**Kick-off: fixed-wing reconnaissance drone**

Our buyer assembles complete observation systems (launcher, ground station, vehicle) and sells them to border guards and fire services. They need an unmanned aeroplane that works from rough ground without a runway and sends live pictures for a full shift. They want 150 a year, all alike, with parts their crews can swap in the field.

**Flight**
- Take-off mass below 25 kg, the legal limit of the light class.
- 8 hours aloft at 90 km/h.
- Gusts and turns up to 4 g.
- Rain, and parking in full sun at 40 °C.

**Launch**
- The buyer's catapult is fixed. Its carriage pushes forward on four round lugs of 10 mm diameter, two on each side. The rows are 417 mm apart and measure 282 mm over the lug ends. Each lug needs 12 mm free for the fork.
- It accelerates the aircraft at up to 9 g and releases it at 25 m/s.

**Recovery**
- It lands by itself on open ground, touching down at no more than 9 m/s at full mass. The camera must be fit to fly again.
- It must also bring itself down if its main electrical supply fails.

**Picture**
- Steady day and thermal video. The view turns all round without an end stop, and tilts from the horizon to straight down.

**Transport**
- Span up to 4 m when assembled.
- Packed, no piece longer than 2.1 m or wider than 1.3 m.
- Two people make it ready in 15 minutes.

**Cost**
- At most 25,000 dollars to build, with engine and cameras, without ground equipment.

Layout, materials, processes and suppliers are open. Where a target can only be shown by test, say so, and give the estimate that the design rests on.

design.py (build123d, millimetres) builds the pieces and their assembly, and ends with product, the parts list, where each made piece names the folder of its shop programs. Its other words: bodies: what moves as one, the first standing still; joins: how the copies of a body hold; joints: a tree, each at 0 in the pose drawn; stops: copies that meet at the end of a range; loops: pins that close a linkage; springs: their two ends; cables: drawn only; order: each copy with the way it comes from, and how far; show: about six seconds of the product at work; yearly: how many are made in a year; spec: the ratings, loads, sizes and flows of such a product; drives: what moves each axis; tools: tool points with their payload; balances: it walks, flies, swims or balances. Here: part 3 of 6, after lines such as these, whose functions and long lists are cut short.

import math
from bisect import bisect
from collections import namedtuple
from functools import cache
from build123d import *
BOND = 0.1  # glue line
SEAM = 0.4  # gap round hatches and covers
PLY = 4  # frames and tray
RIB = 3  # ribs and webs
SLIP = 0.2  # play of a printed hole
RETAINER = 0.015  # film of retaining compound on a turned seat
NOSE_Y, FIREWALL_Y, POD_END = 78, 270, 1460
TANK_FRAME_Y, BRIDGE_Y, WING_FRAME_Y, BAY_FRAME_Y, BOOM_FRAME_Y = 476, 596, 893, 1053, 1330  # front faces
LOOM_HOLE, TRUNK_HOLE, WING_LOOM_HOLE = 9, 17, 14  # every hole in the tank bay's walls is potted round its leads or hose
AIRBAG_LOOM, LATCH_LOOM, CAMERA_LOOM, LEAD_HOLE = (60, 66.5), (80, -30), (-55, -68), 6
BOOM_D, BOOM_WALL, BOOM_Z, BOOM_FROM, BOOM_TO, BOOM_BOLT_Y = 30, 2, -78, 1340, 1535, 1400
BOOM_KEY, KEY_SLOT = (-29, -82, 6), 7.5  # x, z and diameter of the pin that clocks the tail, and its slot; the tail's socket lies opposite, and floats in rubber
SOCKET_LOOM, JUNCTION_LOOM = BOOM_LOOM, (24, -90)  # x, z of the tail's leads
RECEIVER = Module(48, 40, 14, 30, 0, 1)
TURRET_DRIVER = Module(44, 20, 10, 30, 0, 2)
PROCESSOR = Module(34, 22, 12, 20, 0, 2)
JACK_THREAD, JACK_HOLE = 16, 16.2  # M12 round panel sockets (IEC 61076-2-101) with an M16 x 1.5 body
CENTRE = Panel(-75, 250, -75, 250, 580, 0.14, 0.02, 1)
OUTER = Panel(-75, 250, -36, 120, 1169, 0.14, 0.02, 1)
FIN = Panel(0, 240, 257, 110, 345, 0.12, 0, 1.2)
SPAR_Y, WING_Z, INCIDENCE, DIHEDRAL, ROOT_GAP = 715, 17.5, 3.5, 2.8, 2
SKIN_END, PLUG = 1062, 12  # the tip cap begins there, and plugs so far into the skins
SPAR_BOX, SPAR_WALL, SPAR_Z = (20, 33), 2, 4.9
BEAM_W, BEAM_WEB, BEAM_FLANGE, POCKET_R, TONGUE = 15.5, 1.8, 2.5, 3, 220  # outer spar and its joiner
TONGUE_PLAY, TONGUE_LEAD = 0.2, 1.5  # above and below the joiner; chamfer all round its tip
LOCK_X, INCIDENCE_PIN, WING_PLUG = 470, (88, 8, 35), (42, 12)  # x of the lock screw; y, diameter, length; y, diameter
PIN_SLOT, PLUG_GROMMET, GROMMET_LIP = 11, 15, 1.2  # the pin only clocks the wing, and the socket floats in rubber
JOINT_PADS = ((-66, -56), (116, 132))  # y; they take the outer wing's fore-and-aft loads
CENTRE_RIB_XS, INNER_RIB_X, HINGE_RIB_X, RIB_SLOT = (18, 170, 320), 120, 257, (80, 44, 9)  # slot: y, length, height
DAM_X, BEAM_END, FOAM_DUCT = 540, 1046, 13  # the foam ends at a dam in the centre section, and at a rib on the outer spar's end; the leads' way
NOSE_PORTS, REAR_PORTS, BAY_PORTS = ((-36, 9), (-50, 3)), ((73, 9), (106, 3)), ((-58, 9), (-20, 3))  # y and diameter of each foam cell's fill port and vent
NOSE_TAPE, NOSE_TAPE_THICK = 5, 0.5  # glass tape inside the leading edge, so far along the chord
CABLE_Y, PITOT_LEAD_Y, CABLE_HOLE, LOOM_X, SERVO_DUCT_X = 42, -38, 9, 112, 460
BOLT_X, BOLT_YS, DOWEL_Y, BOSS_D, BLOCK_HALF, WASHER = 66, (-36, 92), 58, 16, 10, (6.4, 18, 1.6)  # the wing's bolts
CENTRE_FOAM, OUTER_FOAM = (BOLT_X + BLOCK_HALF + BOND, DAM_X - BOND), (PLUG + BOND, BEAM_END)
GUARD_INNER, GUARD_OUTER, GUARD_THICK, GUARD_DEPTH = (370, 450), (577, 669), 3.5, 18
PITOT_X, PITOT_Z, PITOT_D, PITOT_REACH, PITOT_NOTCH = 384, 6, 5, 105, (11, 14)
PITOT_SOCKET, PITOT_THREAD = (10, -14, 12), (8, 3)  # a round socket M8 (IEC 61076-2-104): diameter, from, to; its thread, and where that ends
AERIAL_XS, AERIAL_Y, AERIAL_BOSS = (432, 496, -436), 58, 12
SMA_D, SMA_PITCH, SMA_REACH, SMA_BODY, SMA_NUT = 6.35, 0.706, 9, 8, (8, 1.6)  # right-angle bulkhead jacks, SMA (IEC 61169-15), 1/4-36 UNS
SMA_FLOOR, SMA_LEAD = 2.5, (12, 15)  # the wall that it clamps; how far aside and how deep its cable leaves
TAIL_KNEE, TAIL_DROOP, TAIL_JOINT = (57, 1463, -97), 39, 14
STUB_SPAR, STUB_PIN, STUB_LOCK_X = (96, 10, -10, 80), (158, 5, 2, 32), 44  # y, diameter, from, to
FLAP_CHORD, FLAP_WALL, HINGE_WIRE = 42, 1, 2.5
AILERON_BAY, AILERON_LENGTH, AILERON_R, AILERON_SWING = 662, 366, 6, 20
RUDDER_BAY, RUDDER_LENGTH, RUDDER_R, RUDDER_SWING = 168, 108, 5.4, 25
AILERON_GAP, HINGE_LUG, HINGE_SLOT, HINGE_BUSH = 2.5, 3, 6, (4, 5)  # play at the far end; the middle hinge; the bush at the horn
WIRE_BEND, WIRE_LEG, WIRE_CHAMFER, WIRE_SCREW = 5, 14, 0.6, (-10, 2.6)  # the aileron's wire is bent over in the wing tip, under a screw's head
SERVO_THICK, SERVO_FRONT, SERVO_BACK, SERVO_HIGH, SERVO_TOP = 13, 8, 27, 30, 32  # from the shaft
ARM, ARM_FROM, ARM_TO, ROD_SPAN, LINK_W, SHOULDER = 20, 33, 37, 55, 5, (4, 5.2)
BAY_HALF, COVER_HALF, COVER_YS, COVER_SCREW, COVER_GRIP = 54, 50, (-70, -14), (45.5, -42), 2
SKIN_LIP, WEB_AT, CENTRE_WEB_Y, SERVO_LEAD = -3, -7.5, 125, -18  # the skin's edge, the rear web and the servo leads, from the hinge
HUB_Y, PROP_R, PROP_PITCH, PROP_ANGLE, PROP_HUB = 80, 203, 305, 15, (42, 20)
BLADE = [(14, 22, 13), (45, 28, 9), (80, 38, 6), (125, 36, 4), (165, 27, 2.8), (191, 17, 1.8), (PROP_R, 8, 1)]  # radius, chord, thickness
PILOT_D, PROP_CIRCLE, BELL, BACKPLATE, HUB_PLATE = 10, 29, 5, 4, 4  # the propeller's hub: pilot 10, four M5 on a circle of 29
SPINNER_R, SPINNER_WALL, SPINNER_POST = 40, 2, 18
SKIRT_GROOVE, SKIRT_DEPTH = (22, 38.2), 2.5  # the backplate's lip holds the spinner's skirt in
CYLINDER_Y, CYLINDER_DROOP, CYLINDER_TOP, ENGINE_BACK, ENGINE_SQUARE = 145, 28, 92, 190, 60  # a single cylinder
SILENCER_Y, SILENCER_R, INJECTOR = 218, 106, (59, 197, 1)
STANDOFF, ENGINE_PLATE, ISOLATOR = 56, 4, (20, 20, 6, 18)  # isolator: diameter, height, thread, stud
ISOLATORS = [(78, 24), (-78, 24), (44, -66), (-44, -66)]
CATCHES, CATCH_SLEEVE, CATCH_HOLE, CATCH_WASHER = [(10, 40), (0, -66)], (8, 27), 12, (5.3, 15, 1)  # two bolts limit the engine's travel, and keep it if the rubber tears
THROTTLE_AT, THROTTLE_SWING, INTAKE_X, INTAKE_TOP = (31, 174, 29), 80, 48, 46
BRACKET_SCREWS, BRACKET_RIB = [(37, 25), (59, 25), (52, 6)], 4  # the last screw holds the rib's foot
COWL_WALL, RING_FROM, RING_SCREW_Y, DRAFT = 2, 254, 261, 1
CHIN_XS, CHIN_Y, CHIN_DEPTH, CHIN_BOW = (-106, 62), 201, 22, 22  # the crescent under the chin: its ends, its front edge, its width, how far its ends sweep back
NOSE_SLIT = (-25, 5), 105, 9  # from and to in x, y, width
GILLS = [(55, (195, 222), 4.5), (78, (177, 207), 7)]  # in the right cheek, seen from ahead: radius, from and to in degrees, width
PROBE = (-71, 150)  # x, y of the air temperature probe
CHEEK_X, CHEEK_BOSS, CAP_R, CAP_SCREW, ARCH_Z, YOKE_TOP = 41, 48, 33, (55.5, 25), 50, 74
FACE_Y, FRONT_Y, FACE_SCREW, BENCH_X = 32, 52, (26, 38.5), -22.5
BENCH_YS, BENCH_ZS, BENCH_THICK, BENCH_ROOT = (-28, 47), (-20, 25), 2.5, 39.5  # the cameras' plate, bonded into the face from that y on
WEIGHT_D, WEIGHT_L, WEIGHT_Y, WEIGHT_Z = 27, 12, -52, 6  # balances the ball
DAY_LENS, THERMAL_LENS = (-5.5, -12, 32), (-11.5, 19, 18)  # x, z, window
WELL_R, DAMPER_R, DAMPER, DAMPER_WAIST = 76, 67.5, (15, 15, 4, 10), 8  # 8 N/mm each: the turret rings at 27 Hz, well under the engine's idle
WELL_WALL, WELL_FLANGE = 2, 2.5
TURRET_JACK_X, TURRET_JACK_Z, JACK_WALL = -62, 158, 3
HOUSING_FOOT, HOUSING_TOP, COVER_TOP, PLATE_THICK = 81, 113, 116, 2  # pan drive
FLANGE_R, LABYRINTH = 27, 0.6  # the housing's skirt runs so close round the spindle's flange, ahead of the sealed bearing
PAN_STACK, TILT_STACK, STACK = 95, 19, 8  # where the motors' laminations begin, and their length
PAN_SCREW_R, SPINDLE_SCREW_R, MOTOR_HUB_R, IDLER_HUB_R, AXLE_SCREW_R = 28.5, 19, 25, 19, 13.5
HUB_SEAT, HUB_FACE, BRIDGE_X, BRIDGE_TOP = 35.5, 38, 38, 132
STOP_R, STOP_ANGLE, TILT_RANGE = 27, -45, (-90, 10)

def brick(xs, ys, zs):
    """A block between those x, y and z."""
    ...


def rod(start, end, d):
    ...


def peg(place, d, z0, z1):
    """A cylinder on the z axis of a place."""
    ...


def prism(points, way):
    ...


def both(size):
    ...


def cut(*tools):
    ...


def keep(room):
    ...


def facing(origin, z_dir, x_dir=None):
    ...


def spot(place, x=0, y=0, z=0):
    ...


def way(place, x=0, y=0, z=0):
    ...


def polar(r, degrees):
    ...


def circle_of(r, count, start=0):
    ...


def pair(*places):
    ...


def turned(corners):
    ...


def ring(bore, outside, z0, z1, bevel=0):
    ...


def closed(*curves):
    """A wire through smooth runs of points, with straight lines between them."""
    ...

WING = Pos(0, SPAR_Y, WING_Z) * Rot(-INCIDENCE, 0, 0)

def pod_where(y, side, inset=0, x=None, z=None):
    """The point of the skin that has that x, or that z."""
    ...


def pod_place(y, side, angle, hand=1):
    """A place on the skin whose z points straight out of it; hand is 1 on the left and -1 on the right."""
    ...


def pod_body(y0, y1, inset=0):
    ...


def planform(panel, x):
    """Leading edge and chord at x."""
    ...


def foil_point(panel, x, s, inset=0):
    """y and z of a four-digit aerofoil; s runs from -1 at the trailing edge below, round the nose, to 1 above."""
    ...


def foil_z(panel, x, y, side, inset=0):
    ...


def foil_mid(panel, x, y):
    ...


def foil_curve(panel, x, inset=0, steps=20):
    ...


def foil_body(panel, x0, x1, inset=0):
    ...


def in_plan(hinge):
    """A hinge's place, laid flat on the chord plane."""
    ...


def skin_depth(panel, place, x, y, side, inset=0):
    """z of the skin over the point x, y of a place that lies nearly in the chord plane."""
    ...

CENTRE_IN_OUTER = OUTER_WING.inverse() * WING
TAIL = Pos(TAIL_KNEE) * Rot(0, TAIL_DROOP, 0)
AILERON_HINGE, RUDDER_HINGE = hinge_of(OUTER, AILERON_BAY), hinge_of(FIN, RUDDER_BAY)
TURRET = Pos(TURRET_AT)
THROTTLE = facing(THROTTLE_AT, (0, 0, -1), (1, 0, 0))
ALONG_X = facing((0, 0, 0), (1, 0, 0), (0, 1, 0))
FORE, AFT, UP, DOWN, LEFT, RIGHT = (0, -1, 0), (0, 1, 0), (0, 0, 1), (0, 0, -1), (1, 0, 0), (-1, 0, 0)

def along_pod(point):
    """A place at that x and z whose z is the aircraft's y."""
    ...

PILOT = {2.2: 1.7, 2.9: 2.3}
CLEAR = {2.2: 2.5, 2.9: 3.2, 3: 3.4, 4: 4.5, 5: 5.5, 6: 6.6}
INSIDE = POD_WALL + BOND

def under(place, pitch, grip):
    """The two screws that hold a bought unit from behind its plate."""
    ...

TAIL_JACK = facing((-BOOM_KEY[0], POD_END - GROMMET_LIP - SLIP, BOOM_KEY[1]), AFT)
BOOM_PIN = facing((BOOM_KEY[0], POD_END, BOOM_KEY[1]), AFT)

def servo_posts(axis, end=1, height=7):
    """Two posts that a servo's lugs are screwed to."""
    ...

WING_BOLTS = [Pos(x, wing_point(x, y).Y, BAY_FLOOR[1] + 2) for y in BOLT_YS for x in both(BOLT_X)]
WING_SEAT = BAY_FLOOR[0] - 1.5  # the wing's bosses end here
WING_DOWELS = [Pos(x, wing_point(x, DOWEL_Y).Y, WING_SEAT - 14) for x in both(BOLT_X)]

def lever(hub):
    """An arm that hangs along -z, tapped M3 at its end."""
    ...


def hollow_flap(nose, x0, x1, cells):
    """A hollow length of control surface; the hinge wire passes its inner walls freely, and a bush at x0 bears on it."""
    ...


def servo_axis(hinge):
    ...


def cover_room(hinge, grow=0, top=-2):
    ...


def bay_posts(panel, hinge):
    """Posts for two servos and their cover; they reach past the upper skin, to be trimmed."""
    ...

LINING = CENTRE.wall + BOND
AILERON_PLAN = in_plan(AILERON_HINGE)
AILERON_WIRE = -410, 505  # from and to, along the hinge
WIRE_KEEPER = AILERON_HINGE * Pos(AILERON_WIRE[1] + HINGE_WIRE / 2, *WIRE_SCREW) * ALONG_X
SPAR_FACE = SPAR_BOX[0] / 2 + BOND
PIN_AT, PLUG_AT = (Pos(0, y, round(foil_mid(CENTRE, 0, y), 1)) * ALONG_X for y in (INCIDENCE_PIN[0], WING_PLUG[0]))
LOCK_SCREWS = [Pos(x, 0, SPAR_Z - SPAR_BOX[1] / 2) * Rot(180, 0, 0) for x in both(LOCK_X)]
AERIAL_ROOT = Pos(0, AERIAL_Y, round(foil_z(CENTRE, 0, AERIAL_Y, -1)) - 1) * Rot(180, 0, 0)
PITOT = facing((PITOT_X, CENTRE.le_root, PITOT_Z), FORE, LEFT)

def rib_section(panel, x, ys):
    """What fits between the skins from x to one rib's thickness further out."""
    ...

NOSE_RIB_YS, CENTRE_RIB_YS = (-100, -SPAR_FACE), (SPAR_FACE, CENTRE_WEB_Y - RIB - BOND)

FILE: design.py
@cache
def make_end_rib():
    with BuildPart() as rib:
        with BuildSketch():
            add(rib_section(CENTRE, 0, (-100, 148)))
            with Locations((0, SPAR_Z)):
                Rectangle(*(size - 2 * SPAR_WALL + 3 * SLIP for size in SPAR_BOX), mode=Mode.SUBTRACT)
            with Locations((PIN_AT.position.Y, PIN_AT.position.Z)):
                SlotOverall(PIN_SLOT, INCIDENCE_PIN[1] + SLIP, mode=Mode.SUBTRACT)
            with Locations((PLUG_AT.position.Y, PLUG_AT.position.Z)):
                Circle(PLUG_GROMMET / 2, mode=Mode.SUBTRACT)
            with Locations((-36, 3.5)):
                SlotOverall(34, 14, mode=Mode.SUBTRACT)
            with Locations((REAR_PORTS[0][0], foil_mid(CENTRE, 0, REAR_PORTS[0][0]))):  # the foam's tube passes here
                Circle(REAR_PORTS[0][1] / 2, mode=Mode.SUBTRACT)
        extrude(amount=RIB)
    return rib.part


CENTRE_WEB = CENTRE, Pos(0, CENTRE_WEB_Y, 0), (RIB + BOND - CENTRE.span, CENTRE.span - RIB - BOND)
INNER_WEB = OUTER, AILERON_PLAN * Pos(0, WEB_AT, 0), (-402.3, -BAY_HALF - BOND)
OUTER_WEB = OUTER, AILERON_PLAN * Pos(0, WEB_AT, 0), (BAY_HALF + BOND, 389)
NOSE_DAM, REAR_DAM = (CENTRE, DAM_X, NOSE_RIB_YS, NOSE_PORTS), (CENTRE, DAM_X, CENTRE_RIB_YS, (*REAR_PORTS, (CABLE_Y, LEAD_HOLE)))
TIP_RIB = OUTER, BEAM_END + BOND, (-100, spot(OUTER_WEB[1], OUTER_WEB[2][1], -RIB).Y - BOND)


def make_web(panel, line, xs):
    edge = lambda side: [(x, skin_depth(panel, line, x, 0, side, LINING)) for x in xs]
    with BuildPart() as web:
        with BuildSketch():
            Polygon(*edge(-1), *edge(1)[::-1], align=None)
        extrude(amount=RIB)
    return web.part

@cache
def make_bolt_block(ys):
    """A rib with flanges whose bosses stand up through the skin, against the airbag bay's floor; it is the foam's inner dam."""
    in_block = lambda place: Pos(-BOLT_X, 0, 0) * WING.inverse() * Pos(BOLT_X, place.position.Y, WING_SEAT)
    seats = [(in_block(place), d, depth) for places, d, depth in ((WING_BOLTS[1::2], 7, 10), (WING_DOWELS[1:], 8 + BOND, 14)) for place in places]
    seats = [seat for seat in seats if ys[0] < seat[0].position.Y < ys[1]]
    with BuildPart() as block:
        add(foil_body(CENTRE, *both(BLOCK_HALF), LINING))
        cut(*(foil_body(CENTRE, *xs, LINING + 1.6) & brick(xs, (ys[0] + 3, ys[1] - 3), both(40)) for xs in ((-11, -1.5), (1.5, 11))))
        keep(brick(both(20), ys, both(40)))
        for seat, d, depth in seats:
            add(peg(seat, BOSS_D, -20, 0))
            add(peg(seat, BOSS_D, -50, -19) & foil_body(CENTRE, -12, 12, LINING + 1))
            cut(peg(seat, d, -depth, 1), peg(seat, CLEAR[6], -depth - 3, 1))
    return block.part


@cache
def make_aerial_block():
    with BuildPart() as block:
        add(peg(AERIAL_ROOT, 18, -40, 0))
        keep(foil_body(CENTRE, -12, 12, LINING))
        add(peg(AERIAL_ROOT, AERIAL_BOSS, -6, 0))
        cut(peg(AERIAL_ROOT, SMA_D + SLIP, -10, 1), AERIAL_ROOT * brick(both((SMA_BODY + SLIP) / 2), both((SMA_BODY + SLIP) / 2), (-45, -SMA_FLOOR)))  # the jack can't turn in its pocket
        cut(AERIAL_ROOT * brick(both(12), both(2), (-45, 2.5 - SMA_LEAD[1])))
    return block.part


@cache
def make_aerial_jack():
    """Crimped on its coaxial cable before it goes into the wing."""
    aside, deep = SMA_LEAD
    with BuildPart() as jack:
        add(turned([(0, -SMA_FLOOR), (SMA_D / 2, -SMA_FLOOR), (SMA_D / 2, SMA_REACH, 0.4), (2.3, SMA_REACH), (2.3, SMA_REACH - 2), (0, SMA_REACH - 2)]))
        add(brick(both(SMA_BODY / 2), both(SMA_BODY / 2), (-deep - SMA_BODY / 2, -SMA_FLOOR)))
        add(rod((-aside, 0, -deep), (0, 0, -deep), 3.5))
    return jack.part


@cache
def make_aerial_nut():
    with BuildPart() as nut:
        with BuildSketch():
            RegularPolygon(SMA_NUT[0] / 2, 6, major_radius=False)
            Circle(SMA_D / 2, mode=Mode.SUBTRACT)
        extrude(amount=SMA_NUT[1])
    return nut.part


@cache
def make_aerial(d, length):
    """Its base is an SMA plug."""
    foot = SMA_NUT[1] + 0.4
    return turned([(0, SMA_REACH), (SMA_D / 2, SMA_REACH), (SMA_D / 2, foot), (5, foot), (5, 14), (d / 2, 24), (d / 2, length, d / 4), (0, length)])


def guard_body(panel, xs):
    def section(x):
        reach = math.sqrt(GUARD_DEPTH / planform(panel, x)[1])
        line = lambda thick: [(x, *foil_point(panel, x, reach * k / 8, -2 * BOND - thick(k / 8))) for k in range(-8, 9)]
        return closed(line(lambda s: 1 + (GUARD_THICK - 1) * (1 - s * s)), line(lambda s: 0)[::-1])

    return Solid.make_loft([section(x) for x in xs], ruled=True)


@cache
def make_inner_guard():
    """Takes the knocks of launch and landing, and holds the pitot probe's socket."""
    with BuildPart() as guard:
        add(guard_body(CENTRE, GUARD_INNER))
        d, back, front = PITOT_SOCKET
        add(PITOT * turned([(0, back), (d / 2 + 1.5, back), (d / 2 + 1.5, front - 0.5, 0.5), (0, front - 0.5)]) - foil_body(CENTRE, *GUARD_INNER, -0.6))
        cut(peg(PITOT, d + BOND, back - 6, front))
    return guard.part


@cache
def make_outer_guard():
    with BuildPart() as guard:
        add(guard_body(OUTER, GUARD_OUTER))
    return guard.part


@cache
def make_pitot_socket():
    (d, back, front), (size, bottom) = PITOT_SOCKET, PITOT_THREAD
    return turned([(0, back), (d / 2, back, 0.4), (d / 2, front), (size / 2, front), (size / 2, bottom), (0, bottom)])


@cache
def make_pitot_probe():
    """Its root holds the sensor and a plug, whose coupling nut screws into the socket; it is changed by hand."""
    (d, _, front), (size, bottom), r = PITOT_SOCKET, PITOT_THREAD, PITOT_D / 2
    root = [(0, bottom), (size / 2, bottom, 0.5), (size / 2, front), (d / 2, front), (d / 2, front + 8), (r, front + 16)]
    return turned([*root, (r, PITOT_REACH, 1.2), (0.8, PITOT_REACH), (0.8, PITOT_REACH - 20), (0, PITOT_REACH - 20)])


@cache
def make_wing_socket(grip):
    r = WING_PLUG[1] / 2
    return turned([(0, -16), (r, -16), (r, -grip - 1.5), (r + 1.5, -grip - 1.5), (r + 1.5, -grip), (r, -grip), (r, 0), (4.6, 0, 0.5), (4.6, -8), (0, -8)])


@cache
def make_wing_plug():
    r = WING_PLUG[1] / 2
    return turned([(0, -7), (4.5, -7, 0.5), (4.5, ROOT_GAP), (r, ROOT_GAP), (r, 18), (0, 18)])


def beam_edge(x, side):
    return side * min(side * foil_z(OUTER, x, y, side, LINING) for y in both(BEAM_W / 2))


def tongue_edge(x, side, inset=0):
    at = spot(CENTRE_IN_OUTER, CENTRE.span + x, 0, SPAR_Z + side * (SPAR_BOX[1] / 2 - SPAR_WALL - TONGUE_PLAY - inset))
    return at.X, at.Z


BEAM_OUTLINE = [point for side in both(1) for point in [tongue_edge(-TONGUE, side, TONGUE_LEAD), tongue_edge(6 - TONGUE, side), tongue_edge(15, side), *((x, beam_edge(x, side)) for x in (30, BEAM_END))][::-side]]
BEAM_POCKETS = [[(x, beam_edge(x, side) - side * BEAM_FLANGE) for side in both(1) for x in (start, start + 122)[::-side]] for start in range(34, BEAM_END - 122, 126)]
BEAM_POCKETS += [[tongue_edge(x, side, 4) for side in both(1) for x in xs[::-side]] for xs in ((12 - TONGUE, LOCK_X - CENTRE.span - 10), (LOCK_X - CENTRE.span + 10, -20))]
BEAM = Rot(90, 0, 0)
BEAM_LOCK = BEAM.inverse() * CENTRE_IN_OUTER * LOCK_SCREWS[1] * Pos(0, 0, -SPAR_WALL - TONGUE_PLAY)
TONGUE_TIP = BEAM.inverse() * CENTRE_IN_OUTER * Pos(CENTRE.span - TONGUE, 0, SPAR_Z)


@cache
def make_outer_spar():
    """A tapered I-beam; its root is the joiner, which is cranked by the dihedral."""
    with BuildPart() as spar:
        with BuildSketch():
            Polygon(*BEAM_OUTLINE, align=None)
        extrude(amount=BEAM_W / 2, both=True)
        for low in (BEAM_WEB / 2, -BEAM_W / 2):
            with BuildSketch(Plane.XY.offset(low)) as pockets:
                for corners in BEAM_POCKETS:
                    Polygon(*corners, align=None)
                fillet(pockets.vertices(), POCKET_R)
            extrude(amount=(BEAM_W - BEAM_WEB) / 2, mode=Mode.SUBTRACT)
        for side in both(1):
            flank = side * (BEAM_W / 2 - TONGUE_LEAD)
            cut(TONGUE_TIP * prism([(-1, flank - side, -20), (TONGUE_LEAD + 1, flank + side * (TONGUE_LEAD + 1), -20), (-1, flank + side * 3, -20)], (0, 0, 40)))
        cut(peg(BEAM_LOCK, 5, -12, 1), peg(BEAM_LOCK, 4.2, -16, 1))
    return spar.part


@cache
def make_root_rib():
    joint = CENTRE_IN_OUTER * Pos(CENTRE.span, 0, 0)
    with BuildPart() as rib:
        add(foil_body(OUTER, 0, PLUG, LINING))
        cut(foil_body(OUTER, 2.5, PLUG + 1, LINING + 1.2) & brick((0, 20), (JOINT_PADS[0][1] + 2, JOINT_PADS[1][0] - 4), both(40)))
        for ys in JOINT_PADS:
            add(joint * Pos(0, 0, foil_mid(CENTRE, 0, ys[0])) * brick((BOND, 4), ys, both(4.5)))
        add(peg(joint * PIN_AT, INCIDENCE_PIN[1] + 5, 3, 24))
        add(peg(joint * PLUG_AT, WING_PLUG[1] + 4, 3, 14))
        cut(joint * Pos(0, 0, SPAR_Z) * brick((-5, 20), both(BEAM_W / 2 + BOND), both(SPAR_BOX[1] / 2 - SPAR_WALL - TONGUE_PLAY + BOND)))
        cut(peg(joint * PIN_AT, INCIDENCE_PIN[1] + BOND, 0, 22), peg(joint * PLUG_AT, WING_PLUG[1] + SLIP, 0, 20))
        cut(*(peg(Pos(0, y, foil_mid(OUTER, 0, y)) * ALONG_X, d, -1, PLUG) for y, d in NOSE_PORTS + REAR_PORTS))
    return rib.part


@cache
def make_servo_bay():
    """Bonded between the skins; its tail stands between the aileron's halves and bears the hinge wire. Its walls keep the foam out."""
    xs = AILERON_BAY - 80, AILERON_BAY + 80
    with BuildPart() as bay:
        add(AILERON_PLAN * brick(both(BAY_HALF), (COVER_YS[0] - 12, WEB_AT), both(30)))
        inside = AILERON_PLAN * brick(both(BAY_HALF - 1.6), (-90, WEB_AT - 2), both(31)) & brick(xs, (BEAM_W / 2 + 1.3, 150), both(40))
        cut(inside & foil_body(OUTER, *xs, LINING + 1.3), inside & brick(xs, both(150), (-40, 0)))
        cut(*(peg(AILERON_PLAN * Pos(0, y, 2.5) * ALONG_X, d, BAY_HALF - 2, BAY_HALF + 1) for y, d in BAY_PORTS))
        add(bay_posts(OUTER, AILERON_HINGE))
        keep(foil_body(OUTER, *xs, LINING))
        cut(brick(xs, (-20, BEAM_W / 2 + BOND), both(30)), AILERON_PLAN * rod((-60, SERVO_LEAD, 1.5), (-48, SERVO_LEAD, 1.5), 7))
        add(AILERON_HINGE * hollow_flap(AILERON_R, *both(ARM_FROM - 0.6), 1))
        cut(peg(AILERON_HINGE * ALONG_X, HINGE_BUSH[0] + BOND, 0, ARM_FROM))
        add(AILERON_HINGE * brick(both(ARM_FROM - 0.6), (WEB_AT - 1, 0.7 - AILERON_R), both(2.6)))
    return bay.part


@cache
def make_wing_tip():
    wire = AILERON_HINGE * ALONG_X
    with BuildPart() as tip:
        add(foil_body(OUTER, SKIN_END + BOND, OUTER.span))
        add(foil_body(OUTER, SKIN_END - PLUG, SKIN_END + 2, LINING))
        cut(foil_body(OUTER, SKIN_END - PLUG - 1, OUTER.span - 2, LINING + 0.9) & AILERON_PLAN * brick((380, 600), (-200, -4), both(30)))
        cut(foil_body(OUTER, SKIN_END + 2, OUTER.span - 2, LINING) & AILERON_PLAN * brick((408, 600), (4, 30), both(30)))
        cut(AILERON_PLAN * brick((300, ARM_FROM + AILERON_LENGTH + AILERON_GAP), (WEB_AT, 70), both(30)))
        add(AILERON_HINGE * brick((AILERON_WIRE[1] - 8, 520), (-WIRE_LEG - 3, 0), both(10)) & foil_body(OUTER, SKIN_END, OUTER.span - 1, LINING / 2))
        cut(peg(wire, HINGE_WIRE + 0.3, 390, 520), AILERON_HINGE * rod((395, 9, 0), (412, 9, 0), 5))
        leg = AILERON_WIRE[1] - HINGE_WIRE / 2
        cut(AILERON_HINGE * prism([(x, y, -HINGE_WIRE / 2 - 0.15) for x, y in ((leg - WIRE_BEND, 0), (520, 0), (520, -WIRE_LEG - 1), (leg, -WIRE_LEG - 1), (leg, -WIRE_BEND))], (0, 0, HINGE_WIRE + 0.3)))
        cut(peg(WIRE_KEEPER, 4.8, 0, 10), peg(WIRE_KEEPER, PILOT[2.2], -7.2, 1))
    return tip.part


def nose_band(panel, xs, outer, inner, reach=NOSE_TAPE):
    """A layer inside the leading edge, between two depths under the skin."""
    line = lambda x, inset: [(x, *foil_point(panel, x, math.sqrt(reach / planform(panel, x)[1]) * k / 6, inset)) for k in range(-6, 7)]
    return Solid.make_loft([closed(line(x, outer), line(x, inner)[::-1]) for x in xs], ruled=True)


@cache
def make_nose_tape(panel, xs):
    """Laps the seam between the upper and the lower skin."""
    with BuildPart() as tape:
        add(nose_band(panel, xs, LINING, LINING + NOSE_TAPE_THICK))
        if panel == CENTRE:
            cut(peg(PITOT, PITOT_SOCKET[0] + 2, -20, 5))
    return tape.part


def duct(panel, y, xs):
    return rod(*((x, y, foil_mid(panel, x, y)) for x in xs), FOAM_DUCT)


def rib_room(panel, x):
    """A rib's place in the foam, which runs through its slot."""
    y, length, high = RIB_SLOT
    return brick((x - BOND, x + RIB + BOND), both(200), both(40)) - Pos(x, y, foil_mid(panel, x, y)) * brick(both(10), both((length - high) / 2), both(high / 2 - BOND))


@cache
def make_nose_foam(panel, xs):
    """Foam carries the thin skins all over, so that neither air loads nor the sun's heat can wrinkle them."""
    with BuildPart() as foam:
        add(foil_body(panel, *xs, LINING) & brick(both(2000), (-100, -(SPAR_FACE if panel == CENTRE else BEAM_W / 2 + BOND)), both(40)))
        cut(nose_band(panel, (xs[0] - 1, xs[1] + 1), 0, LINING + NOSE_TAPE_THICK, NOSE_TAPE + 0.5))
        if panel == CENTRE:
            cut(duct(CENTRE, PITOT_LEAD_Y, (LOOM_X, PITOT_X + 4)), peg(Pos(LOOM_X, PITOT_LEAD_Y, 0), WING_LOOM_HOLE + 4, -5, 40), peg(PITOT, 12, -44, 5))
    return foam.part


@cache
def make_centre_foam(aerials):
    with BuildPart() as foam:
        add(foil_body(CENTRE, *CENTRE_FOAM, LINING) & brick(both(2000), CENTRE_RIB_YS, both(40)))
        cut(*(rib_room(CENTRE, x) for x in CENTRE_RIB_XS[1:]))
        cut(duct(CENTRE, CABLE_Y, (LOOM_X, CENTRE.span)), brick((LOOM_X - 9, LOOM_X + 18), (CABLE_Y - 8, CABLE_Y + 8), (-3, 40)))
        for x in aerials:
            cut(peg(Pos(x, 0, 0) * AERIAL_ROOT, 19, -45, 5), brick((x - 46, x), (CABLE_Y, AERIAL_Y + 4), (0, 8)))
    return foam.part


def behind_outer_spar(xs):
    return foil_body(OUTER, *xs, LINING) & brick(both(2000), (BEAM_W / 2 + BOND, 150), both(40))


@cache
def make_inner_foam():
    """From the root to the servo bay."""
    with BuildPart() as foam:
        add(behind_outer_spar((OUTER_FOAM[0], AILERON_BAY)))
        cut(*(peg(CENTRE_IN_OUTER * Pos(CENTRE.span, 0, 0) * at, d + 5.4, 0, 24.2) for at, d in ((PIN_AT, INCIDENCE_PIN[1]), (PLUG_AT, WING_PLUG[1]))))
        cut(peg(AILERON_HINGE * ALONG_X, HINGE_WIRE + SLIP, AILERON_WIRE[0] - 1, -390))
        cut(AILERON_PLAN * brick((-500, 100), (WEB_AT - RIB - BOND, 80), both(40)) & brick((HINGE_RIB_X, 1000), both(200), both(50)), AILERON_PLAN * brick((-BAY_HALF - BOND, 100), both(150), both(40)))
        cut(rib_room(OUTER, INNER_RIB_X), rib_room(OUTER, HINGE_RIB_X), duct(OUTER, CABLE_Y, (0, SERVO_DUCT_X)))
        cut(rod((SERVO_DUCT_X - 8, CABLE_Y, foil_mid(OUTER, SERVO_DUCT_X, CABLE_Y)), spot(AILERON_PLAN, -75, SERVO_LEAD, 1.5), 9), AILERON_PLAN * rod((-82, SERVO_LEAD, 1.5), (-50, SERVO_LEAD, 1.5), 8))
    return foam.part


@cache
def make_outer_foam():
    """From the servo bay to the tip."""
    with BuildPart() as foam:
        add(behind_outer_spar((AILERON_BAY, OUTER_FOAM[1])))
        keep(AILERON_PLAN * brick((BAY_HALF + BOND, 500), (-150, WEB_AT - RIB - BOND), both(40)))
    return foam.part


# ================================================================ Tail

RUDDER_PLAN = in_plan(RUDDER_HINGE)
RUDDER_WIRE = -146, 186
STUB_SPAR_AT, STUB_PIN_AT, TAIL_LEAD = (Pos(0, y, 0) * ALONG_X for y in (STUB_SPAR[0], STUB_PIN[0], 134))
STUB_LOCK = Pos(STUB_LOCK_X, STUB_SPAR[0], -STUB_SPAR[1] / 2 - 5) * Rot(180, 0, 0)
BOOM = facing((0, 0, BOOM_Z), AFT, LEFT)


def tail_middle(end, inset=0):
    """The flat middle of the tail with its two knees."""
    mitre = math.tan(math.radians(TAIL_DROOP / 2))
    knee = [Vector(TAIL_KNEE) + (z * mitre, y, z) for _, y, z in foil_curve(FIN, 0, inset)]
    stub = [spot(TAIL, *point) for point in foil_curve(FIN, end, inset)]
    sections = [[(hand * p.X, p.Y, p.Z) for p in points] for hand, points in ((-1, stub), (-1, knee), (1, knee), (1, stub))]
    return Solid.make_loft([closed(points) for points in sections], ruled=True)


def make_tail_junction():
    with BuildPart() as junction:
        add(tail_middle(TAIL_JOINT))
        add(pod_body(POD_END + SEAM, 1650))
        cut(tail_middle(TAIL_JOINT - 3, 1.5), pod_body(POD_END + 3, 1610, 1.5))
        add(peg(BOOM, BOOM_D + 4, POD_END + 1, BOOM_TO + 2))
        add(brick(both(60), (BOOM_TO - 1, BOOM_TO + 1.5), (-120, -50)) & pod_body(BOOM_TO - 8, BOOM_TO + 8, 0.8))
        add(peg(BOOM_PIN, BOOM_KEY[2] + 5, 1, 14))
        add(peg(TAIL_JACK, WING_PLUG[1] + 4, ROOT_GAP + 0.5, 15))
        for side in pair(TAIL):
            hand = math.copysign(1, side.position.X)
            along = lambda at, d, x0, x1: side * rod((hand * x0, at.position.Y, 0), (hand * x1, at.position.Y, 0), d)
            add(along(STUB_SPAR_AT, STUB_SPAR[1] + 5, STUB_SPAR[2] - 2, TAIL_JOINT - 1))
            add(side * brick((hand * (STUB_SPAR[2] - 2), hand * (TAIL_JOINT - 1)), (STUB_SPAR[0] - 1.5, STUB_SPAR[0] + 1.5), both(25)) & tail_middle(TAIL_JOINT, 0.7))
            add(along(STUB_PIN_AT, STUB_PIN[1] + 4, 0, TAIL_JOINT - 1))
            cut(along(STUB_SPAR_AT, STUB_SPAR[1] + BOND, STUB_SPAR[2], 20), along(STUB_PIN_AT, STUB_PIN[1] + BOND, STUB_PIN[2], 20), along(TAIL_LEAD, 12, 5, 20))
        cut(peg(BOOM, BOOM_D + SLIP, POD_END, BOOM_TO), peg(BOOM, BOOM_D - 4, POD_END, BOOM_TO + 3), peg(BOOM_PIN, BOOM_KEY[2] + BOND, 0, 12))
        cut(peg(TAIL_JACK, WING_PLUG[1] + SLIP, 0, 20), peg(along_pod(JUNCTION_LOOM), LOOM_HOLE, BOOM_TO - 2, BOOM_TO + 3))
    return junction.part


@cache
def make_tail_panel():
    root, reach = TAIL_JOINT + 0.2, ARM_FROM + RUDDER_LENGTH + 0.8
    with BuildPart() as inside:
        for y in (COVER_YS[0] - 3, WEB_AT - 1.2):
            add(RUDDER_PLAN * brick(both(230), (y, y + 1.2), both(20)))
        for x in (-reach - 4, 0.6 - ARM_FROM, ARM_FROM - 4.6, reach):
            add(RUDDER_PLAN * brick((x, x + 4), (WEB_AT - 0.5, 60), both(20)))
        add(peg(RUDDER_HINGE * ALONG_X, 5, reach + 1, 200))
        add(peg(STUB_SPAR_AT, STUB_SPAR[1] + 3.4, root + 1, STUB_SPAR[3] + 2))
        add(brick((root + 1, STUB_SPAR[3] + 2), (STUB_SPAR[0] - 0.7, STUB_SPAR[0] + 0.7), both(20)))
        add(brick((STUB_SPAR[3] + 0.8, STUB_SPAR[3] + 2), (0, 150), both(20)))
        add(peg(STUB_PIN_AT, STUB_PIN[1] + 4, root + 1, STUB_PIN[3] + 2))
        add(peg(STUB_LOCK, 10, -5, 10))
        add(bay_posts(FIN, RUDDER_HINGE))
        keep(foil_body(FIN, root + 1, FIN.span - 1, FIN.wall / 2))
    with BuildPart() as panel:
        add(foil_body(FIN, root, FIN.span))
        cut(foil_body(FIN, root + 2.5, FIN.span - 1.5, FIN.wall))
        cut(cover_room(RUDDER_HINGE, SEAM))
        add(inside.part)
        cut(*(RUDDER_PLAN * brick((end * (ARM_FROM - 0.6), end * reach), (SKIN_LIP, 70), both(20)) for end in both(1)))
        cut(peg(RUDDER_HINGE * ALONG_X, HINGE_WIRE + BOND, RUDDER_WIRE[0] - 1, 220), RUDDER_HINGE * rod((-reach - 5, 9, 0), (reach + 5, 9, 0), 5))
        cut(peg(STUB_SPAR_AT, STUB_SPAR[1] + SLIP, 0, STUB_SPAR[3] + 3), peg(STUB_PIN_AT, STUB_PIN[1] + 2 * SLIP, 0, STUB_PIN[3] + 3))
        cut(peg(TAIL_LEAD, 12, 0, root + 3), peg(Pos(0, 50, 0) * ALONG_X, 8, 0, root + 3), peg(Pos(0, 122, 0) * ALONG_X, 8, root + 10, STUB_SPAR[3] + 3))
        cut(peg(STUB_LOCK, 6.6, 0, 10), peg(STUB_LOCK, CLEAR[3], -6, 1))
    return panel.part


STUB_BAR = [(0, STUB_SPAR[2]), (STUB_SPAR[1] / 2, STUB_SPAR[2], 0.8), (STUB_SPAR[1] / 2, STUB_SPAR[3], 0.8), (0, STUB_SPAR[3])]


@cache
def make_stub_spar():
    with BuildPart() as spar:
        add(turned(STUB_BAR))
        cut(rod((0, -STUB_SPAR[1], STUB_LOCK_X), (0, STUB_SPAR[1], STUB_LOCK_X), 3))
    return spar.part


def make_boom_tube():
    with BuildPart() as tube:
        add(ring(BOOM_D - 2 * BOOM_WALL, BOOM_D, 0, BOOM_TO - BOOM_FROM))
        cut(rod((0, -BOOM_D, BOOM_BOLT_Y - BOOM_FROM), (0, BOOM_D, BOOM_BOLT_Y - BOOM_FROM), CLEAR[5]))
    return tube.part


# ================================================================ Engine, propeller and cowl

ENGINE_AXIS = facing((0, 0, 0), AFT, LEFT)
CYLINDER = facing((0, CYLINDER_Y, 0), way(Rot(0, CYLINDER_DROOP, 0), x=1), AFT)
ENGINE_LUGS = circle_of(ENGINE_SQUARE / math.sqrt(2), 4, 45 - CYLINDER_DROOP)
PLATE_Y = ENGINE_BACK + STANDOFF
PROP_FROM = BELL + BACKPLATE
PROP_TO = PROP_FROM + PROP_HUB[1]
PROP_BOLTS = circle_of(PROP_CIRCLE / 2, 4, 45)
SPINNER_SEAT = PROP_TO + HUB_PLATE + SPINNER_POST
THROTTLE_SERVO = servo_axis(THROTTLE)
WIDE_OPEN = Rot(THROTTLE_SWING / 2, 0, 0)
INTAKE = Pos(INTAKE_X, THROTTLE_AT[1], 0)
SILENCER = CYLINDER * facing((SILENCER_Y - CYLINDER_Y, 0, SILENCER_R), (0, 1, 0), (1, 0, 0))
RING_SCREWS = [pod_place(RING_SCREW_Y, *at) * Pos(0, 0, BOND / 2) for at in ((1, 22, 1), (1, 86, -1), (1, 22, -1), (-1, 30, -1), (-1, 74, -1), (-1, 74, 1))]
RING_SEAT = COWL_WALL + 0.9
PROBE_ROOT = Pos(pod_where(PROBE[1], 1, x=PROBE[0]))


def make_engine_case():
    """Crankcase, finned cylinder and throttle body."""
    with BuildPart() as case:
        add(ENGINE_AXIS * turned([(0, 91.5), (22, 91.5, 0.5), (22, 108), (24, 108), (24, 114), (31, 122), (31, 176), (27, 186), (0, 186)]))
        for x, z in ENGINE_LUGS:
            add(rod((x, ENGINE_BACK - 12, z), (x, ENGINE_BACK, z), 13))
            add(Pos(0, ENGINE_BACK - 8, 0) * Rot(0, -math.degrees(math.atan2(z, x)), 0) * brick((15, math.hypot(x, z)), both(3.5), both(5)))
        add(peg(CYLINDER, 42, 20, CYLINDER_TOP - 4))
        with BuildSketch(*[Plane(CYLINDER * Pos(0, 0, z)) for z in range(42, CYLINDER_TOP, 6)]):
            RectangleRounded(54, 56, 16)
        extrude(amount=2)
        add(CYLINDER * turned([(0, CYLINDER_TOP - 5), (14, CYLINDER_TOP - 5), (10, CYLINDER_TOP), (5, CYLINDER_TOP), (5, CYLINDER_TOP + 10), (0, CYLINDER_TOP + 10)]))
        add(CYLINDER * brick((0, 31), both(12), (50, 70)))  # exhaust port
        add(peg(INTAKE, 26, 4, INTAKE_TOP))
        add(rod((INTAKE_X, THROTTLE_AT[1] - 4, 10), (15, 160, 0), 18))
        add(peg(THROTTLE * ALONG_X, 12, 2, ARM_FROM - 1))
        add(rod((INTAKE_X + 8, THROTTLE_AT[1] + 4, 7), INJECTOR, 10))
        cut(peg(INTAKE, 18, 12, INTAKE_TOP + 1), peg(THROTTLE * ALONG_X, 5.06, 3.9, ARM_FROM), peg(ENGINE_AXIS, 15.06, 90, 140.1))
        cut(*(rod((x, ENGINE_BACK - 13, z), (x, ENGINE_BACK + 1, z), 5) for x, z in ENGINE_LUGS))
    return case.part


def make_crankshaft():
    with BuildPart() as shaft:
        add(turned([(0, -60), (7.5, -60), (7.5, -11), (21, -11), (21, 0, 0.5), (PILOT_D / 2 - 0.02, 0), (PILOT_D / 2 - 0.02, 22, 0.6), (0, 22)]))
        cut(*(peg(Pos(x, y, 0), 5, -12, 1) for x, y in PROP_BOLTS))
    return shaft.part


def make_butterfly():
    with BuildPart() as butterfly:
        add(WIDE_OPEN * lever(9))
        add(peg(ALONG_X, 5, 4, ARM_FROM + 1))
        add(rod((INTAKE_X - THROTTLE_AT[0], -0.5, 0), (INTAKE_X - THROTTLE_AT[0], 0.5, 0), 17.6))
    return butterfly.part


def make_silencer():
    with BuildPart() as silencer:
        add(SILENCER * turned([(0, -27), (18, -27, 4), (18, 41, 4), (0, 41)]))
        add(CYLINDER * brick((31, 34), both(12), (50, 70)))
        add(CYLINDER * rod((33, 0, 60), (45, 0, 60), 17))
        add(CYLINDER * Pos(45, 0, 60) * Solid.make_sphere(8.6))
        add(CYLINDER * rod((45, 0, 60), (SILENCER_Y - CYLINDER_Y, 0, SILENCER_R), 16))
        outlet = SILENCER * facing((0, -8, -14), (0.5, -1, -0.6))
        add(peg(outlet, 12, 0, 22))
        cut(peg(outlet, 10, 4, 23))
    return silencer.part


def make_plug_cap():
    with BuildPart() as cap:
        add(turned([(5, 0), (8.5, 0), (8.5, 18, 2.5), (0, 18), (0, 10), (5, 10)]))
        add(rod((6, 0, 11), (20, 0, 11), 9))
    return cap.part


def make_air_filter():
    return turned([(13, -4), (15, -4), (15, 0), (16, 0), (16, 16, 4), (0, 16), (0, 0), (13, 0)])


def make_generator_stator():
    with BuildPart() as stator:
        add(ring(44.04, 50, 0, 14))
        with BuildSketch():
            with PolarLocations(26.9, 18):
                Rectangle(5, 6.4)
        extrude(amount=14)
    return stator.part


def make_generator_rotor():
    with BuildPart() as rotor:
        add(turned([(PILOT_D / 2, 0), (33.5, 0), (33.5, -13), (30, -13), (30, -27), (33.5, -27), (33.5, -28), (36, -28), (36, BELL, 2), (PILOT_D / 2, BELL)]))
        cut(*(peg(Pos(x, y, 0), CLEAR[5], -1, BELL + 1) for x, y in PROP_BOLTS))
    return rotor.part


BACKPLATE_SECTION = [(PILOT_D / 2, 0, 0.3), (SPINNER_R, 0, 0.3), (SPINNER_R, BACKPLATE, 0.3), (PILOT_D / 2, BACKPLATE, 0.3)]
HUB_PLATE_SECTION = [(0, -3), (PILOT_D / 2 - 0.05, -3, 0.4), (PILOT_D / 2 - 0.05, 0), (PROP_HUB[0] / 2, 0, 0.4), (PROP_HUB[0] / 2, HUB_PLATE, 0.4), (4.5, HUB_PLATE), (4.5, HUB_PLATE + SPINNER_POST, 0.5), (0, HUB_PLATE + SPINNER_POST)]
STANDOFF_SECTION = [(2.65, 0), (6, 0, 0.4), (6, STANDOFF, 0.4), (2.65, STANDOFF)]
CATCH_SECTION = [(2.65, 0), (CATCH_SLEEVE[0] / 2, 0, 0.3), (CATCH_SLEEVE[0] / 2, CATCH_SLEEVE[1], 0.3), (2.65, CATCH_SLEEVE[1])]


def make_spinner_backplate():
    with BuildPart() as plate:
        add(turned(BACKPLATE_SECTION))
        cut(ring(*(2 * r for r in SKIRT_GROOVE), BACKPLATE - SKIRT_DEPTH, BACKPLATE))
        with Locations(*PROP_BOLTS):
            Hole(CLEAR[5] / 2)
    return plate.part


def make_hub_plate():
    with BuildPart() as plate:
        add(turned(HUB_PLATE_SECTION))
        with Locations(*PROP_BOLTS):
            Hole(CLEAR[5] / 2)
        with Locations((0, 0, HUB_PLATE + SPINNER_POST)):
            Hole(2, 10)
            Hole(1.65, 13)
    return plate.part


@cache
def make_standoff():
    return turned(STANDOFF_SECTION)


@cache
def make_catch_sleeve():
    return turned(CATCH_SECTION)


def make_propeller():
    """Turns anticlockwise seen from ahead."""

    def section(r, chord, thick):
        twist = Rot(min(math.degrees(math.atan(PROP_PITCH / (2 * math.pi * r))), 36), 0, 0)
        points = [spot(twist, r, chord / 2 * c, thick / 2 * s * (1 + 0.4 * c) + 0.03 * chord * s * s) for c, s in circle_of(1, 14)]
        return Wire([Edge.make_spline(points, periodic=True)])

    blade = Pos(0, 0, PROP_HUB[1] / 2) * Solid.make_loft([section(*row) for row in BLADE])
    with BuildPart() as propeller:
        add(blade)
        add(Rot(0, 0, 180) * blade)
        add(ring(PILOT_D, PROP_HUB[0], 0, PROP_HUB[1], 0.5))
        with Locations(*PROP_BOLTS):
            Hole(CLEAR[5] / 2)
    return propeller.part


def make_spinner():
    """Its skirt ends in a tongue, which spins out against the backplate's lip."""
    base, rim, tongue, wall = PROP_FROM - SKIRT_DEPTH + SLIP, PROP_FROM + SLIP, SKIRT_GROOVE[1] - BOND, SPINNER_WALL
    with BuildPart() as spinner:
        with BuildSketch(Plane.XZ):
            with BuildLine():
                Polyline((SPINNER_R - wall, PROP_FROM + 5), (tongue - wall, PROP_FROM + 2), (tongue - wall, base), (tongue - 0.4, base), (tongue, base + 0.4), (tongue, rim), (SPINNER_R, rim), (SPINNER_R, PROP_FROM + 2))
                Bezier((SPINNER_R, PROP_FROM + 2), (SPINNER_R, 50), (4, HUB_Y))
                Polyline((4, HUB_Y), (4, SPINNER_SEAT + 4), (CLEAR[4] / 2, SPINNER_SEAT + 4), (CLEAR[4] / 2, SPINNER_SEAT), (6, SPINNER_SEAT), (6, HUB_Y - 4.6))
                Bezier((6, HUB_Y - 4.6), (SPINNER_R - wall, 47.5), (SPINNER_R - wall, PROP_FROM + 5))
            make_face()
        revolve(axis=Axis.Z)
        with BuildSketch(Plane.YZ):  # the blades' slots
            with Locations((0, PROP_TO + 2)):
                RectangleRounded(28, 50, 5, align=(Align.CENTER, Align.MAX))
        extrude(amount=50, both=True, mode=Mode.SUBTRACT)
    return spinner.part


def make_engine_plate():
    with BuildPart() as plate:
        with BuildSketch():
            Polygon(ISOLATORS[0], CATCHES[0], ENGINE_LUGS[1], ISOLATORS[1], ISOLATORS[3], ISOLATORS[2], align=None)
            offset(amount=10)
            Circle(28, mode=Mode.SUBTRACT)
            for places, d in ((ISOLATORS, CLEAR[6]), (ENGINE_LUGS, CLEAR[5]), (BRACKET_SCREWS, 4), (CATCHES, CATCH_HOLE)):
                with Locations(*places):
                    Circle(d / 2, mode=Mode.SUBTRACT)
        extrude(amount=ENGINE_PLATE)
    return plate.part

def make_throttle_bracket():
    """A rib under the shelf keeps the servo from ringing at the engine's speeds."""
    xs, top = (BRACKET_SCREWS[0][0] - 4, BRACKET_SCREWS[1][0] + 4), THROTTLE_AT[2] - SERVO_THICK / 2 - 0.5
    with BuildPart() as bracket:
        add(brick(xs, (PLATE_Y - 51, PLATE_Y), (top - 3, top)))
        add(brick(xs, (PLATE_Y - 2.5, PLATE_Y), (top - 3, top + 7)))
        rib_x, foot = BRACKET_SCREWS[-1]
        with BuildSketch(Plane.YZ.offset(rib_x)):
            Polygon((PLATE_Y, top - 3), (PLATE_Y - 51, top - 3), (PLATE_Y - 8, foot), (PLATE_Y, foot), align=None)
        extrude(amount=BRACKET_RIB / 2, both=True)
        servo_posts(THROTTLE_SERVO, height=8)
        for x, z in BRACKET_SCREWS:
            add(rod((x, PLATE_Y - 8, z), (x, PLATE_Y, z), 7.5))
            cut(rod((x, PLATE_Y - 7, z), (x, PLATE_Y + 1, z), PILOT[2.9]))
    return bracket.part


def cowl_windows():
    """For the cylinder and the throttle; both widen toward the rear, where they are open."""
    windows = []
    for place, front, sides, radius in ((CYLINDER * Pos(0, 0, 45), -36, (-33, 47), 18), (facing((0, 0, 22), UP, AFT), 152, (-80, -29), 16)):
        run, spread = polar(200, DRAFT)
        with BuildSketch() as window:
            Polygon((front, sides[0]), (front + run, sides[0] - spread), (front + run, sides[1] + spread), (front, sides[1]), align=None)
            fillet(window.vertices().group_by(Axis.X)[0], radius)
        windows.append(place * Solid.extrude(window.face(), (0, 0, 120)))
    return windows


def cowl_slits():
    """The cooling air's ways below: a crescent and a slit."""
    middle, (xs, y, width) = sum(CHIN_XS) / 2, NOSE_SLIT
    with BuildPart() as slits:
        with BuildSketch(Plane.XY.offset(-28)):
            with BuildLine():
                for edge, end in ((CHIN_Y, CHIN_BOW), (CHIN_Y + CHIN_DEPTH, CHIN_BOW + 4)):
                    ThreePointArc((CHIN_XS[0], CHIN_Y + end), (middle, edge), (CHIN_XS[1], CHIN_Y + end))
                for x in CHIN_XS:
                    Line((x, CHIN_Y + CHIN_BOW), (x, CHIN_Y + CHIN_BOW + 4))
            make_face()
            with Locations((sum(xs) / 2, y)):
                SlotOverall(xs[1] - xs[0], width)
        extrude(amount=-112, taper=-DRAFT)
    return slits.part.solids()


def cowl_gills():
    with BuildPart() as gills:
        with BuildSketch(Plane.XZ.offset(-NOSE_Y)):
            for radius, (first, last), width in GILLS:
                SlotArc(Edge.make_circle(radius, start_angle=first, end_angle=last), width)
        extrude(amount=-60, taper=DRAFT)
    return gills.part.solids()


def cowl_room(inset=0):
    """The cowl's outside, or what lies within its wall."""
    return pod_body(NOSE_Y - 1, FIREWALL_Y + 1, inset) if inset else pod_body(NOSE_Y, FIREWALL_Y - SEAM)


def make_cowl():
    """Slides on from ahead."""
    with BuildPart() as cowl:
        add(cowl_room())
        cut(cowl_room(COWL_WALL), *cowl_windows(), *cowl_slits(), *cowl_gills())
        cut(peg(PROBE_ROOT, 6 + BOND, -9, 5), *(peg(screw, CLEAR[3], -4, 1) for screw in RING_SCREWS))
    return cowl.part


def make_cowl_ring():
    with BuildPart() as band:
        add(pod_body(RING_FROM, FIREWALL_Y - BOND, COWL_WALL + BOND))
        cut(pod_body(RING_FROM - 1, FIREWALL_Y - 2, COWL_WALL + 2), pod_body(RING_FROM - 1, FIREWALL_Y + 1, COWL_WALL + 6))
        for screw in RING_SCREWS:
            add(peg(screw, 8.5, -10, -RING_SEAT))
            cut(peg(screw, 4, -RING_SEAT - 6, 0), peg(screw, CLEAR[3], -11, 0))
    return band.part


def make_air_probe():
    return turned([(0, -8), (3, -8), (3, 16), (2, 26, 1), (0, 26)])

# ================================================================ Camera turret

PLATE_TOP = COVER_TOP + PLATE_THICK
ROOF = PLATE_TOP + DAMPER[1]
DAMPERS, PAN_SCREWS, SPINDLE_SCREWS = (circle_of(r, 4, 45) for r in (DAMPER_R, PAN_SCREW_R, SPINDLE_SCREW_R))
DRIVER_AT, RECEIVER_AT = Pos(0, 46, PLATE_TOP), Pos(0, 57, ROOF + 3)
RECEIVER_SCREWS = under(RECEIVER_AT, RECEIVER.pitch, 3)
BRIDGE_SCREWS = under(Pos(0, 0, PLATE_TOP), 2 * BRIDGE_X, PLATE_THICK)
DRIVER_SCREWS = under(DRIVER_AT, TURRET_DRIVER.pitch, PLATE_THICK)
MOTOR_SIDE, IDLER_SIDE = ALONG_X, Rot(0, 0, 180) * ALONG_X
AXLE_SCREWS = circle_of(AXLE_SCREW_R, 3, 90)
HUBS = (MOTOR_SIDE, MOTOR_HUB_R, 44), (IDLER_SIDE, IDLER_HUB_R, 32)  # side, circle of its screws, diameter of its cup
CAP_SCREWS = [ALONG_X * Pos(y, 0, CAP_SCREW[0]) for y in both(CAP_SCREW[1])]
FACE_SCREWS = [facing((i * FACE_SCREW[0], FACE_Y + 4, j * FACE_SCREW[1]), AFT) for i in both(1) for j in both(1)]
STOP_PIN = Rot(STOP_ANGLE, 0, 0) * Pos(0, STOP_R, 0) * IDLER_SIDE
DAY_AT, THERMAL_AT, PROCESSOR_AT = (facing((BENCH_X, y, z), LEFT, AFT) for y, z in ((2, DAY_LENS[1]), (28, THERMAL_LENS[1]), (-8, 20)))
BENCH_SCREWS = [screw for place, pitch in ((DAY_AT, 44), (THERMAL_AT, 12), (PROCESSOR_AT, PROCESSOR.pitch)) for screw in under(place, pitch, BENCH_THICK)]
BENCH = Pos(BENCH_X - BENCH_THICK, 0, 0) * ALONG_X
WEIGHT_AT = facing((0, WEIGHT_Y, WEIGHT_Z), AFT)
TURRET_JACK = Pos(TURRET_JACK_X, 0, TURRET_JACK_Z) * ALONG_X

shaft_seat = lambda d: d / 2 - RETAINER
bore_seat = lambda d: d / 2 + RETAINER
SPINDLE_SECTION = [
    (5, YOKE_TOP - 3, 0.4), (10, YOKE_TOP - 3, 0.4), (10, YOKE_TOP), (FLANGE_R, YOKE_TOP, 0.4),  # pilot and flange for the yoke
    (FLANGE_R, HOUSING_FOOT - LABYRINTH, 0.4), (16.5, HOUSING_FOOT - LABYRINTH), (16.5, HOUSING_FOOT),
    (shaft_seat(30), HOUSING_FOOT), (shaft_seat(30), 89, 0.4), (14.2, 89), (14.2, PAN_STACK),  # lower bearing
    (shaft_seat(26), PAN_STACK), (shaft_seat(26), 104, 0.4),  # rotor
    (10, 104), (10, 122, 0.7),  # upper bearing and its nut
    (shaft_seat(18), 122), (shaft_seat(18), 126, 0.3), (5, 126, 0.4),  # encoder ring
]
HOUSING_SECTION = [
    (bore_seat(42), HOUSING_FOOT, 0.4), (FLANGE_R + LABYRINTH, HOUSING_FOOT), (FLANGE_R + LABYRINTH, YOKE_TOP + 1, 0.5), (32, YOKE_TOP + 1, 0.5), (32, HOUSING_TOP, 0.4),  # skirt
    (bore_seat(50), HOUSING_TOP, 0.4), (bore_seat(50), PAN_STACK), (23.5, PAN_STACK), (23.5, 90),  # stator
    (19.5, 90), (19.5, 88), (bore_seat(42), 88),  # lower bearing
]
PAN_COVER_SECTION = [
    (14.6, 107.6), (shaft_seat(50), 107.6, 0.4), (shaft_seat(50), HOUSING_TOP), (32, HOUSING_TOP, 0.3), (32, COVER_TOP, 0.4),  # pilot and flange
    (bore_seat(32), COVER_TOP, 0.4), (bore_seat(32), 109), (14.6, 109),  # upper bearing
]
TILT_SEAT = [(bore_seat(26), HUB_FACE, 0.3), (bore_seat(26), HUB_FACE - 5), (11.7, HUB_FACE - 5)]
MOTOR_HUB_SECTION = [
    (bore_seat(40), 15, 0.4), (22, 15, 0.4), (22, HUB_SEAT), (29, HUB_SEAT), (29, HUB_FACE, 0.4), *TILT_SEAT,
    (11.7, 31.2), (18.8, 31.2), (18.8, TILT_STACK + STACK), (bore_seat(40), TILT_STACK + STACK),  # stator
]
IDLER_HUB_SECTION = [(11.7, 31.5), (16, 31.5, 0.4), (16, HUB_SEAT), (23, HUB_SEAT), (23, HUB_FACE, 0.4), *TILT_SEAT]
MOTOR_AXLE, IDLER_AXLE, AXLE_NOSE = (TILT_STACK - 1, TILT_STACK + STACK), (27, 29.5), 14  # each axle's end, and the shoulder that its rotor or encoder ring stops on


def axle_section(end, shoulder):
    nose = [(4, end, 0.4), (shaft_seat(AXLE_NOSE), end, 0.5), (shaft_seat(AXLE_NOSE), shoulder), (shaft_seat(17), shoulder, 0.4)]
    return [*nose, (shaft_seat(17), HUB_FACE), (9.9, HUB_FACE, 0.3), (9.9, CHEEK_BOSS), (17, CHEEK_BOSS), (17, CHEEK_BOSS + 3, 0.4), (4, CHEEK_BOSS + 3, 0.8)]


def drilled(section, places, d):
    with BuildPart() as piece:
        add(turned(section))
        with Locations(*[(x, y, section[0][1]) for x, y in places]):
            Hole(d / 2)
    return piece.part


def make_pan_spindle():
    return drilled(SPINDLE_SECTION, SPINDLE_SCREWS, 3)


def make_pan_housing():
    with BuildPart() as housing:
        add(turned(HOUSING_SECTION))
        with Locations(*[(x, y, HOUSING_TOP) for x, y in PAN_SCREWS]):
            Hole(1.5, 7)
            Hole(1.25, 10)
        cut(rod((0, 20, 105), (0, 40, 105), 4))  # motor leads
    return housing.part


def make_pan_cover():
    return drilled(PAN_COVER_SECTION, PAN_SCREWS, CLEAR[3])


def make_hub(section, screw_r):
    return drilled(section, circle_of(screw_r, 3, 90), CLEAR[2.9])


def make_axle(end, shoulder):
    return drilled(axle_section(end, shoulder), AXLE_SCREWS, CLEAR[2.9])


def make_turret_plate():
    with BuildPart() as plate:
        with BuildSketch():
            Circle(WELL_R - 2)
            Circle(18, mode=Mode.SUBTRACT)
            small = [(screw.position.X, screw.position.Y) for screw in BRIDGE_SCREWS + DRIVER_SCREWS]
            for places, d in ((DAMPERS, CLEAR[4]), (PAN_SCREWS + small, CLEAR[3]), ([(0, DRIVER_AT.position.Y)], 8)):
                with Locations(*places):
                    Circle(d / 2, mode=Mode.SUBTRACT)
        extrude(amount=PLATE_THICK)
    return plate.part


def make_slip_ring_bridge():
    with BuildPart() as bridge:
        with BuildSketch(Plane.XY.offset(BRIDGE_TOP - 3)):
            Circle(18)
            SlotCenterToCenter(2 * BRIDGE_X, 10)
            Circle(8.05, mode=Mode.SUBTRACT)
        extrude(amount=3)
        for x in both(BRIDGE_X):
            add(peg(Pos(x, 0, 0), 9, PLATE_TOP, BRIDGE_TOP - 1))
            cut(peg(Pos(x, 0, 0), PILOT[2.9], PLATE_TOP - 1, PLATE_TOP + 9))
    return bridge.part


def make_turret_well():
    span, belly = (WING_FRAME_Y + PLY + BOND, BAY_FRAME_Y - BOND), TURRET.inverse()
    with BuildPart() as well:
        add(ring(2 * WELL_R, 2 * (WELL_R + WELL_WALL), 50, ROOF + 1))
        add(ring(2 * WELL_R + 1, 2 * WELL_R + 16, 50, 90) - belly * pod_body(span[0] - 12, span[1] + 12, INSIDE + WELL_FLANGE))
        add(ring(100, 2 * (WELL_R + WELL_WALL), ROOF, ROOF + 3))
        keep(belly * pod_body(*span, INSIDE))
        cut(*(peg(Pos(x, y, 0), CLEAR[4], ROOF - 1, ROOF + 4) for x, y in DAMPERS), *(peg(screw, CLEAR[3], -4, 1) for screw in RECEIVER_SCREWS))
    return well.part


def make_socket_bracket():
    """Stands on the well's roof, where a hand reaches it from below."""
    foot, top, back, half = ROOF + 3 + BOND, TURRET_JACK_Z + 13, TURRET_JACK_X - 13, 15
    with BuildPart() as bracket:
        add(brick((back, TURRET_JACK_X + 10), both(half), (foot, foot + JACK_WALL)))
        add(brick((TURRET_JACK_X - JACK_WALL, TURRET_JACK_X), both(half), (foot, top)))
        for y in (-half, half - JACK_WALL):
            add(prism([(TURRET_JACK_X - JACK_WALL, y, top), (back, y, foot + JACK_WALL), (TURRET_JACK_X - JACK_WALL, y, foot + JACK_WALL)], (0, JACK_WALL, 0)))
        cut(peg(TURRET_JACK, JACK_HOLE, -JACK_WALL - 1, 1))
    return bracket.part


def make_stator(outside, bore, overhang):
    """Laminations from z = 0, with the end windings above and below."""
    r, inner = outside / 2, bore / 2
    return turned([(inner, 0), (inner + 0.8, 0), (inner + 0.8, -overhang, 1), (r - 2, -overhang, 1), (r - 2, 0), (r, 0), (r, STACK), (r - 2, STACK), (r - 2, STACK + overhang, 1), (inner + 0.8, STACK + overhang, 1), (inner + 0.8, STACK), (inner, STACK)])


def make_slip_ring_stator():
    return turned([(2.03, 126.5), (8, 126.5, 0.4), (8, BRIDGE_TOP), (12, BRIDGE_TOP), (12, BRIDGE_TOP + 2), (8, BRIDGE_TOP + 2), (8, 150, 0.6), (0, 150), (0, 144.1), (2.03, 144.1)])


def make_slip_ring_rotor():
    return turned([(0, 118), (4.98, 118, 0.4), (4.98, 126), (2, 126), (2, 144), (0, 144)])


def make_bearing_nut():
    with BuildPart() as nut:
        add(turned([(10, 0), (11.8, 0), (11.8, 0.5), (15, 0.5), (15, 5, 0.8), (10, 5)]))
        with BuildSketch():
            with PolarLocations(15, 4):
                Rectangle(4, 4)
        extrude(amount=5, mode=Mode.SUBTRACT)
    return nut.part
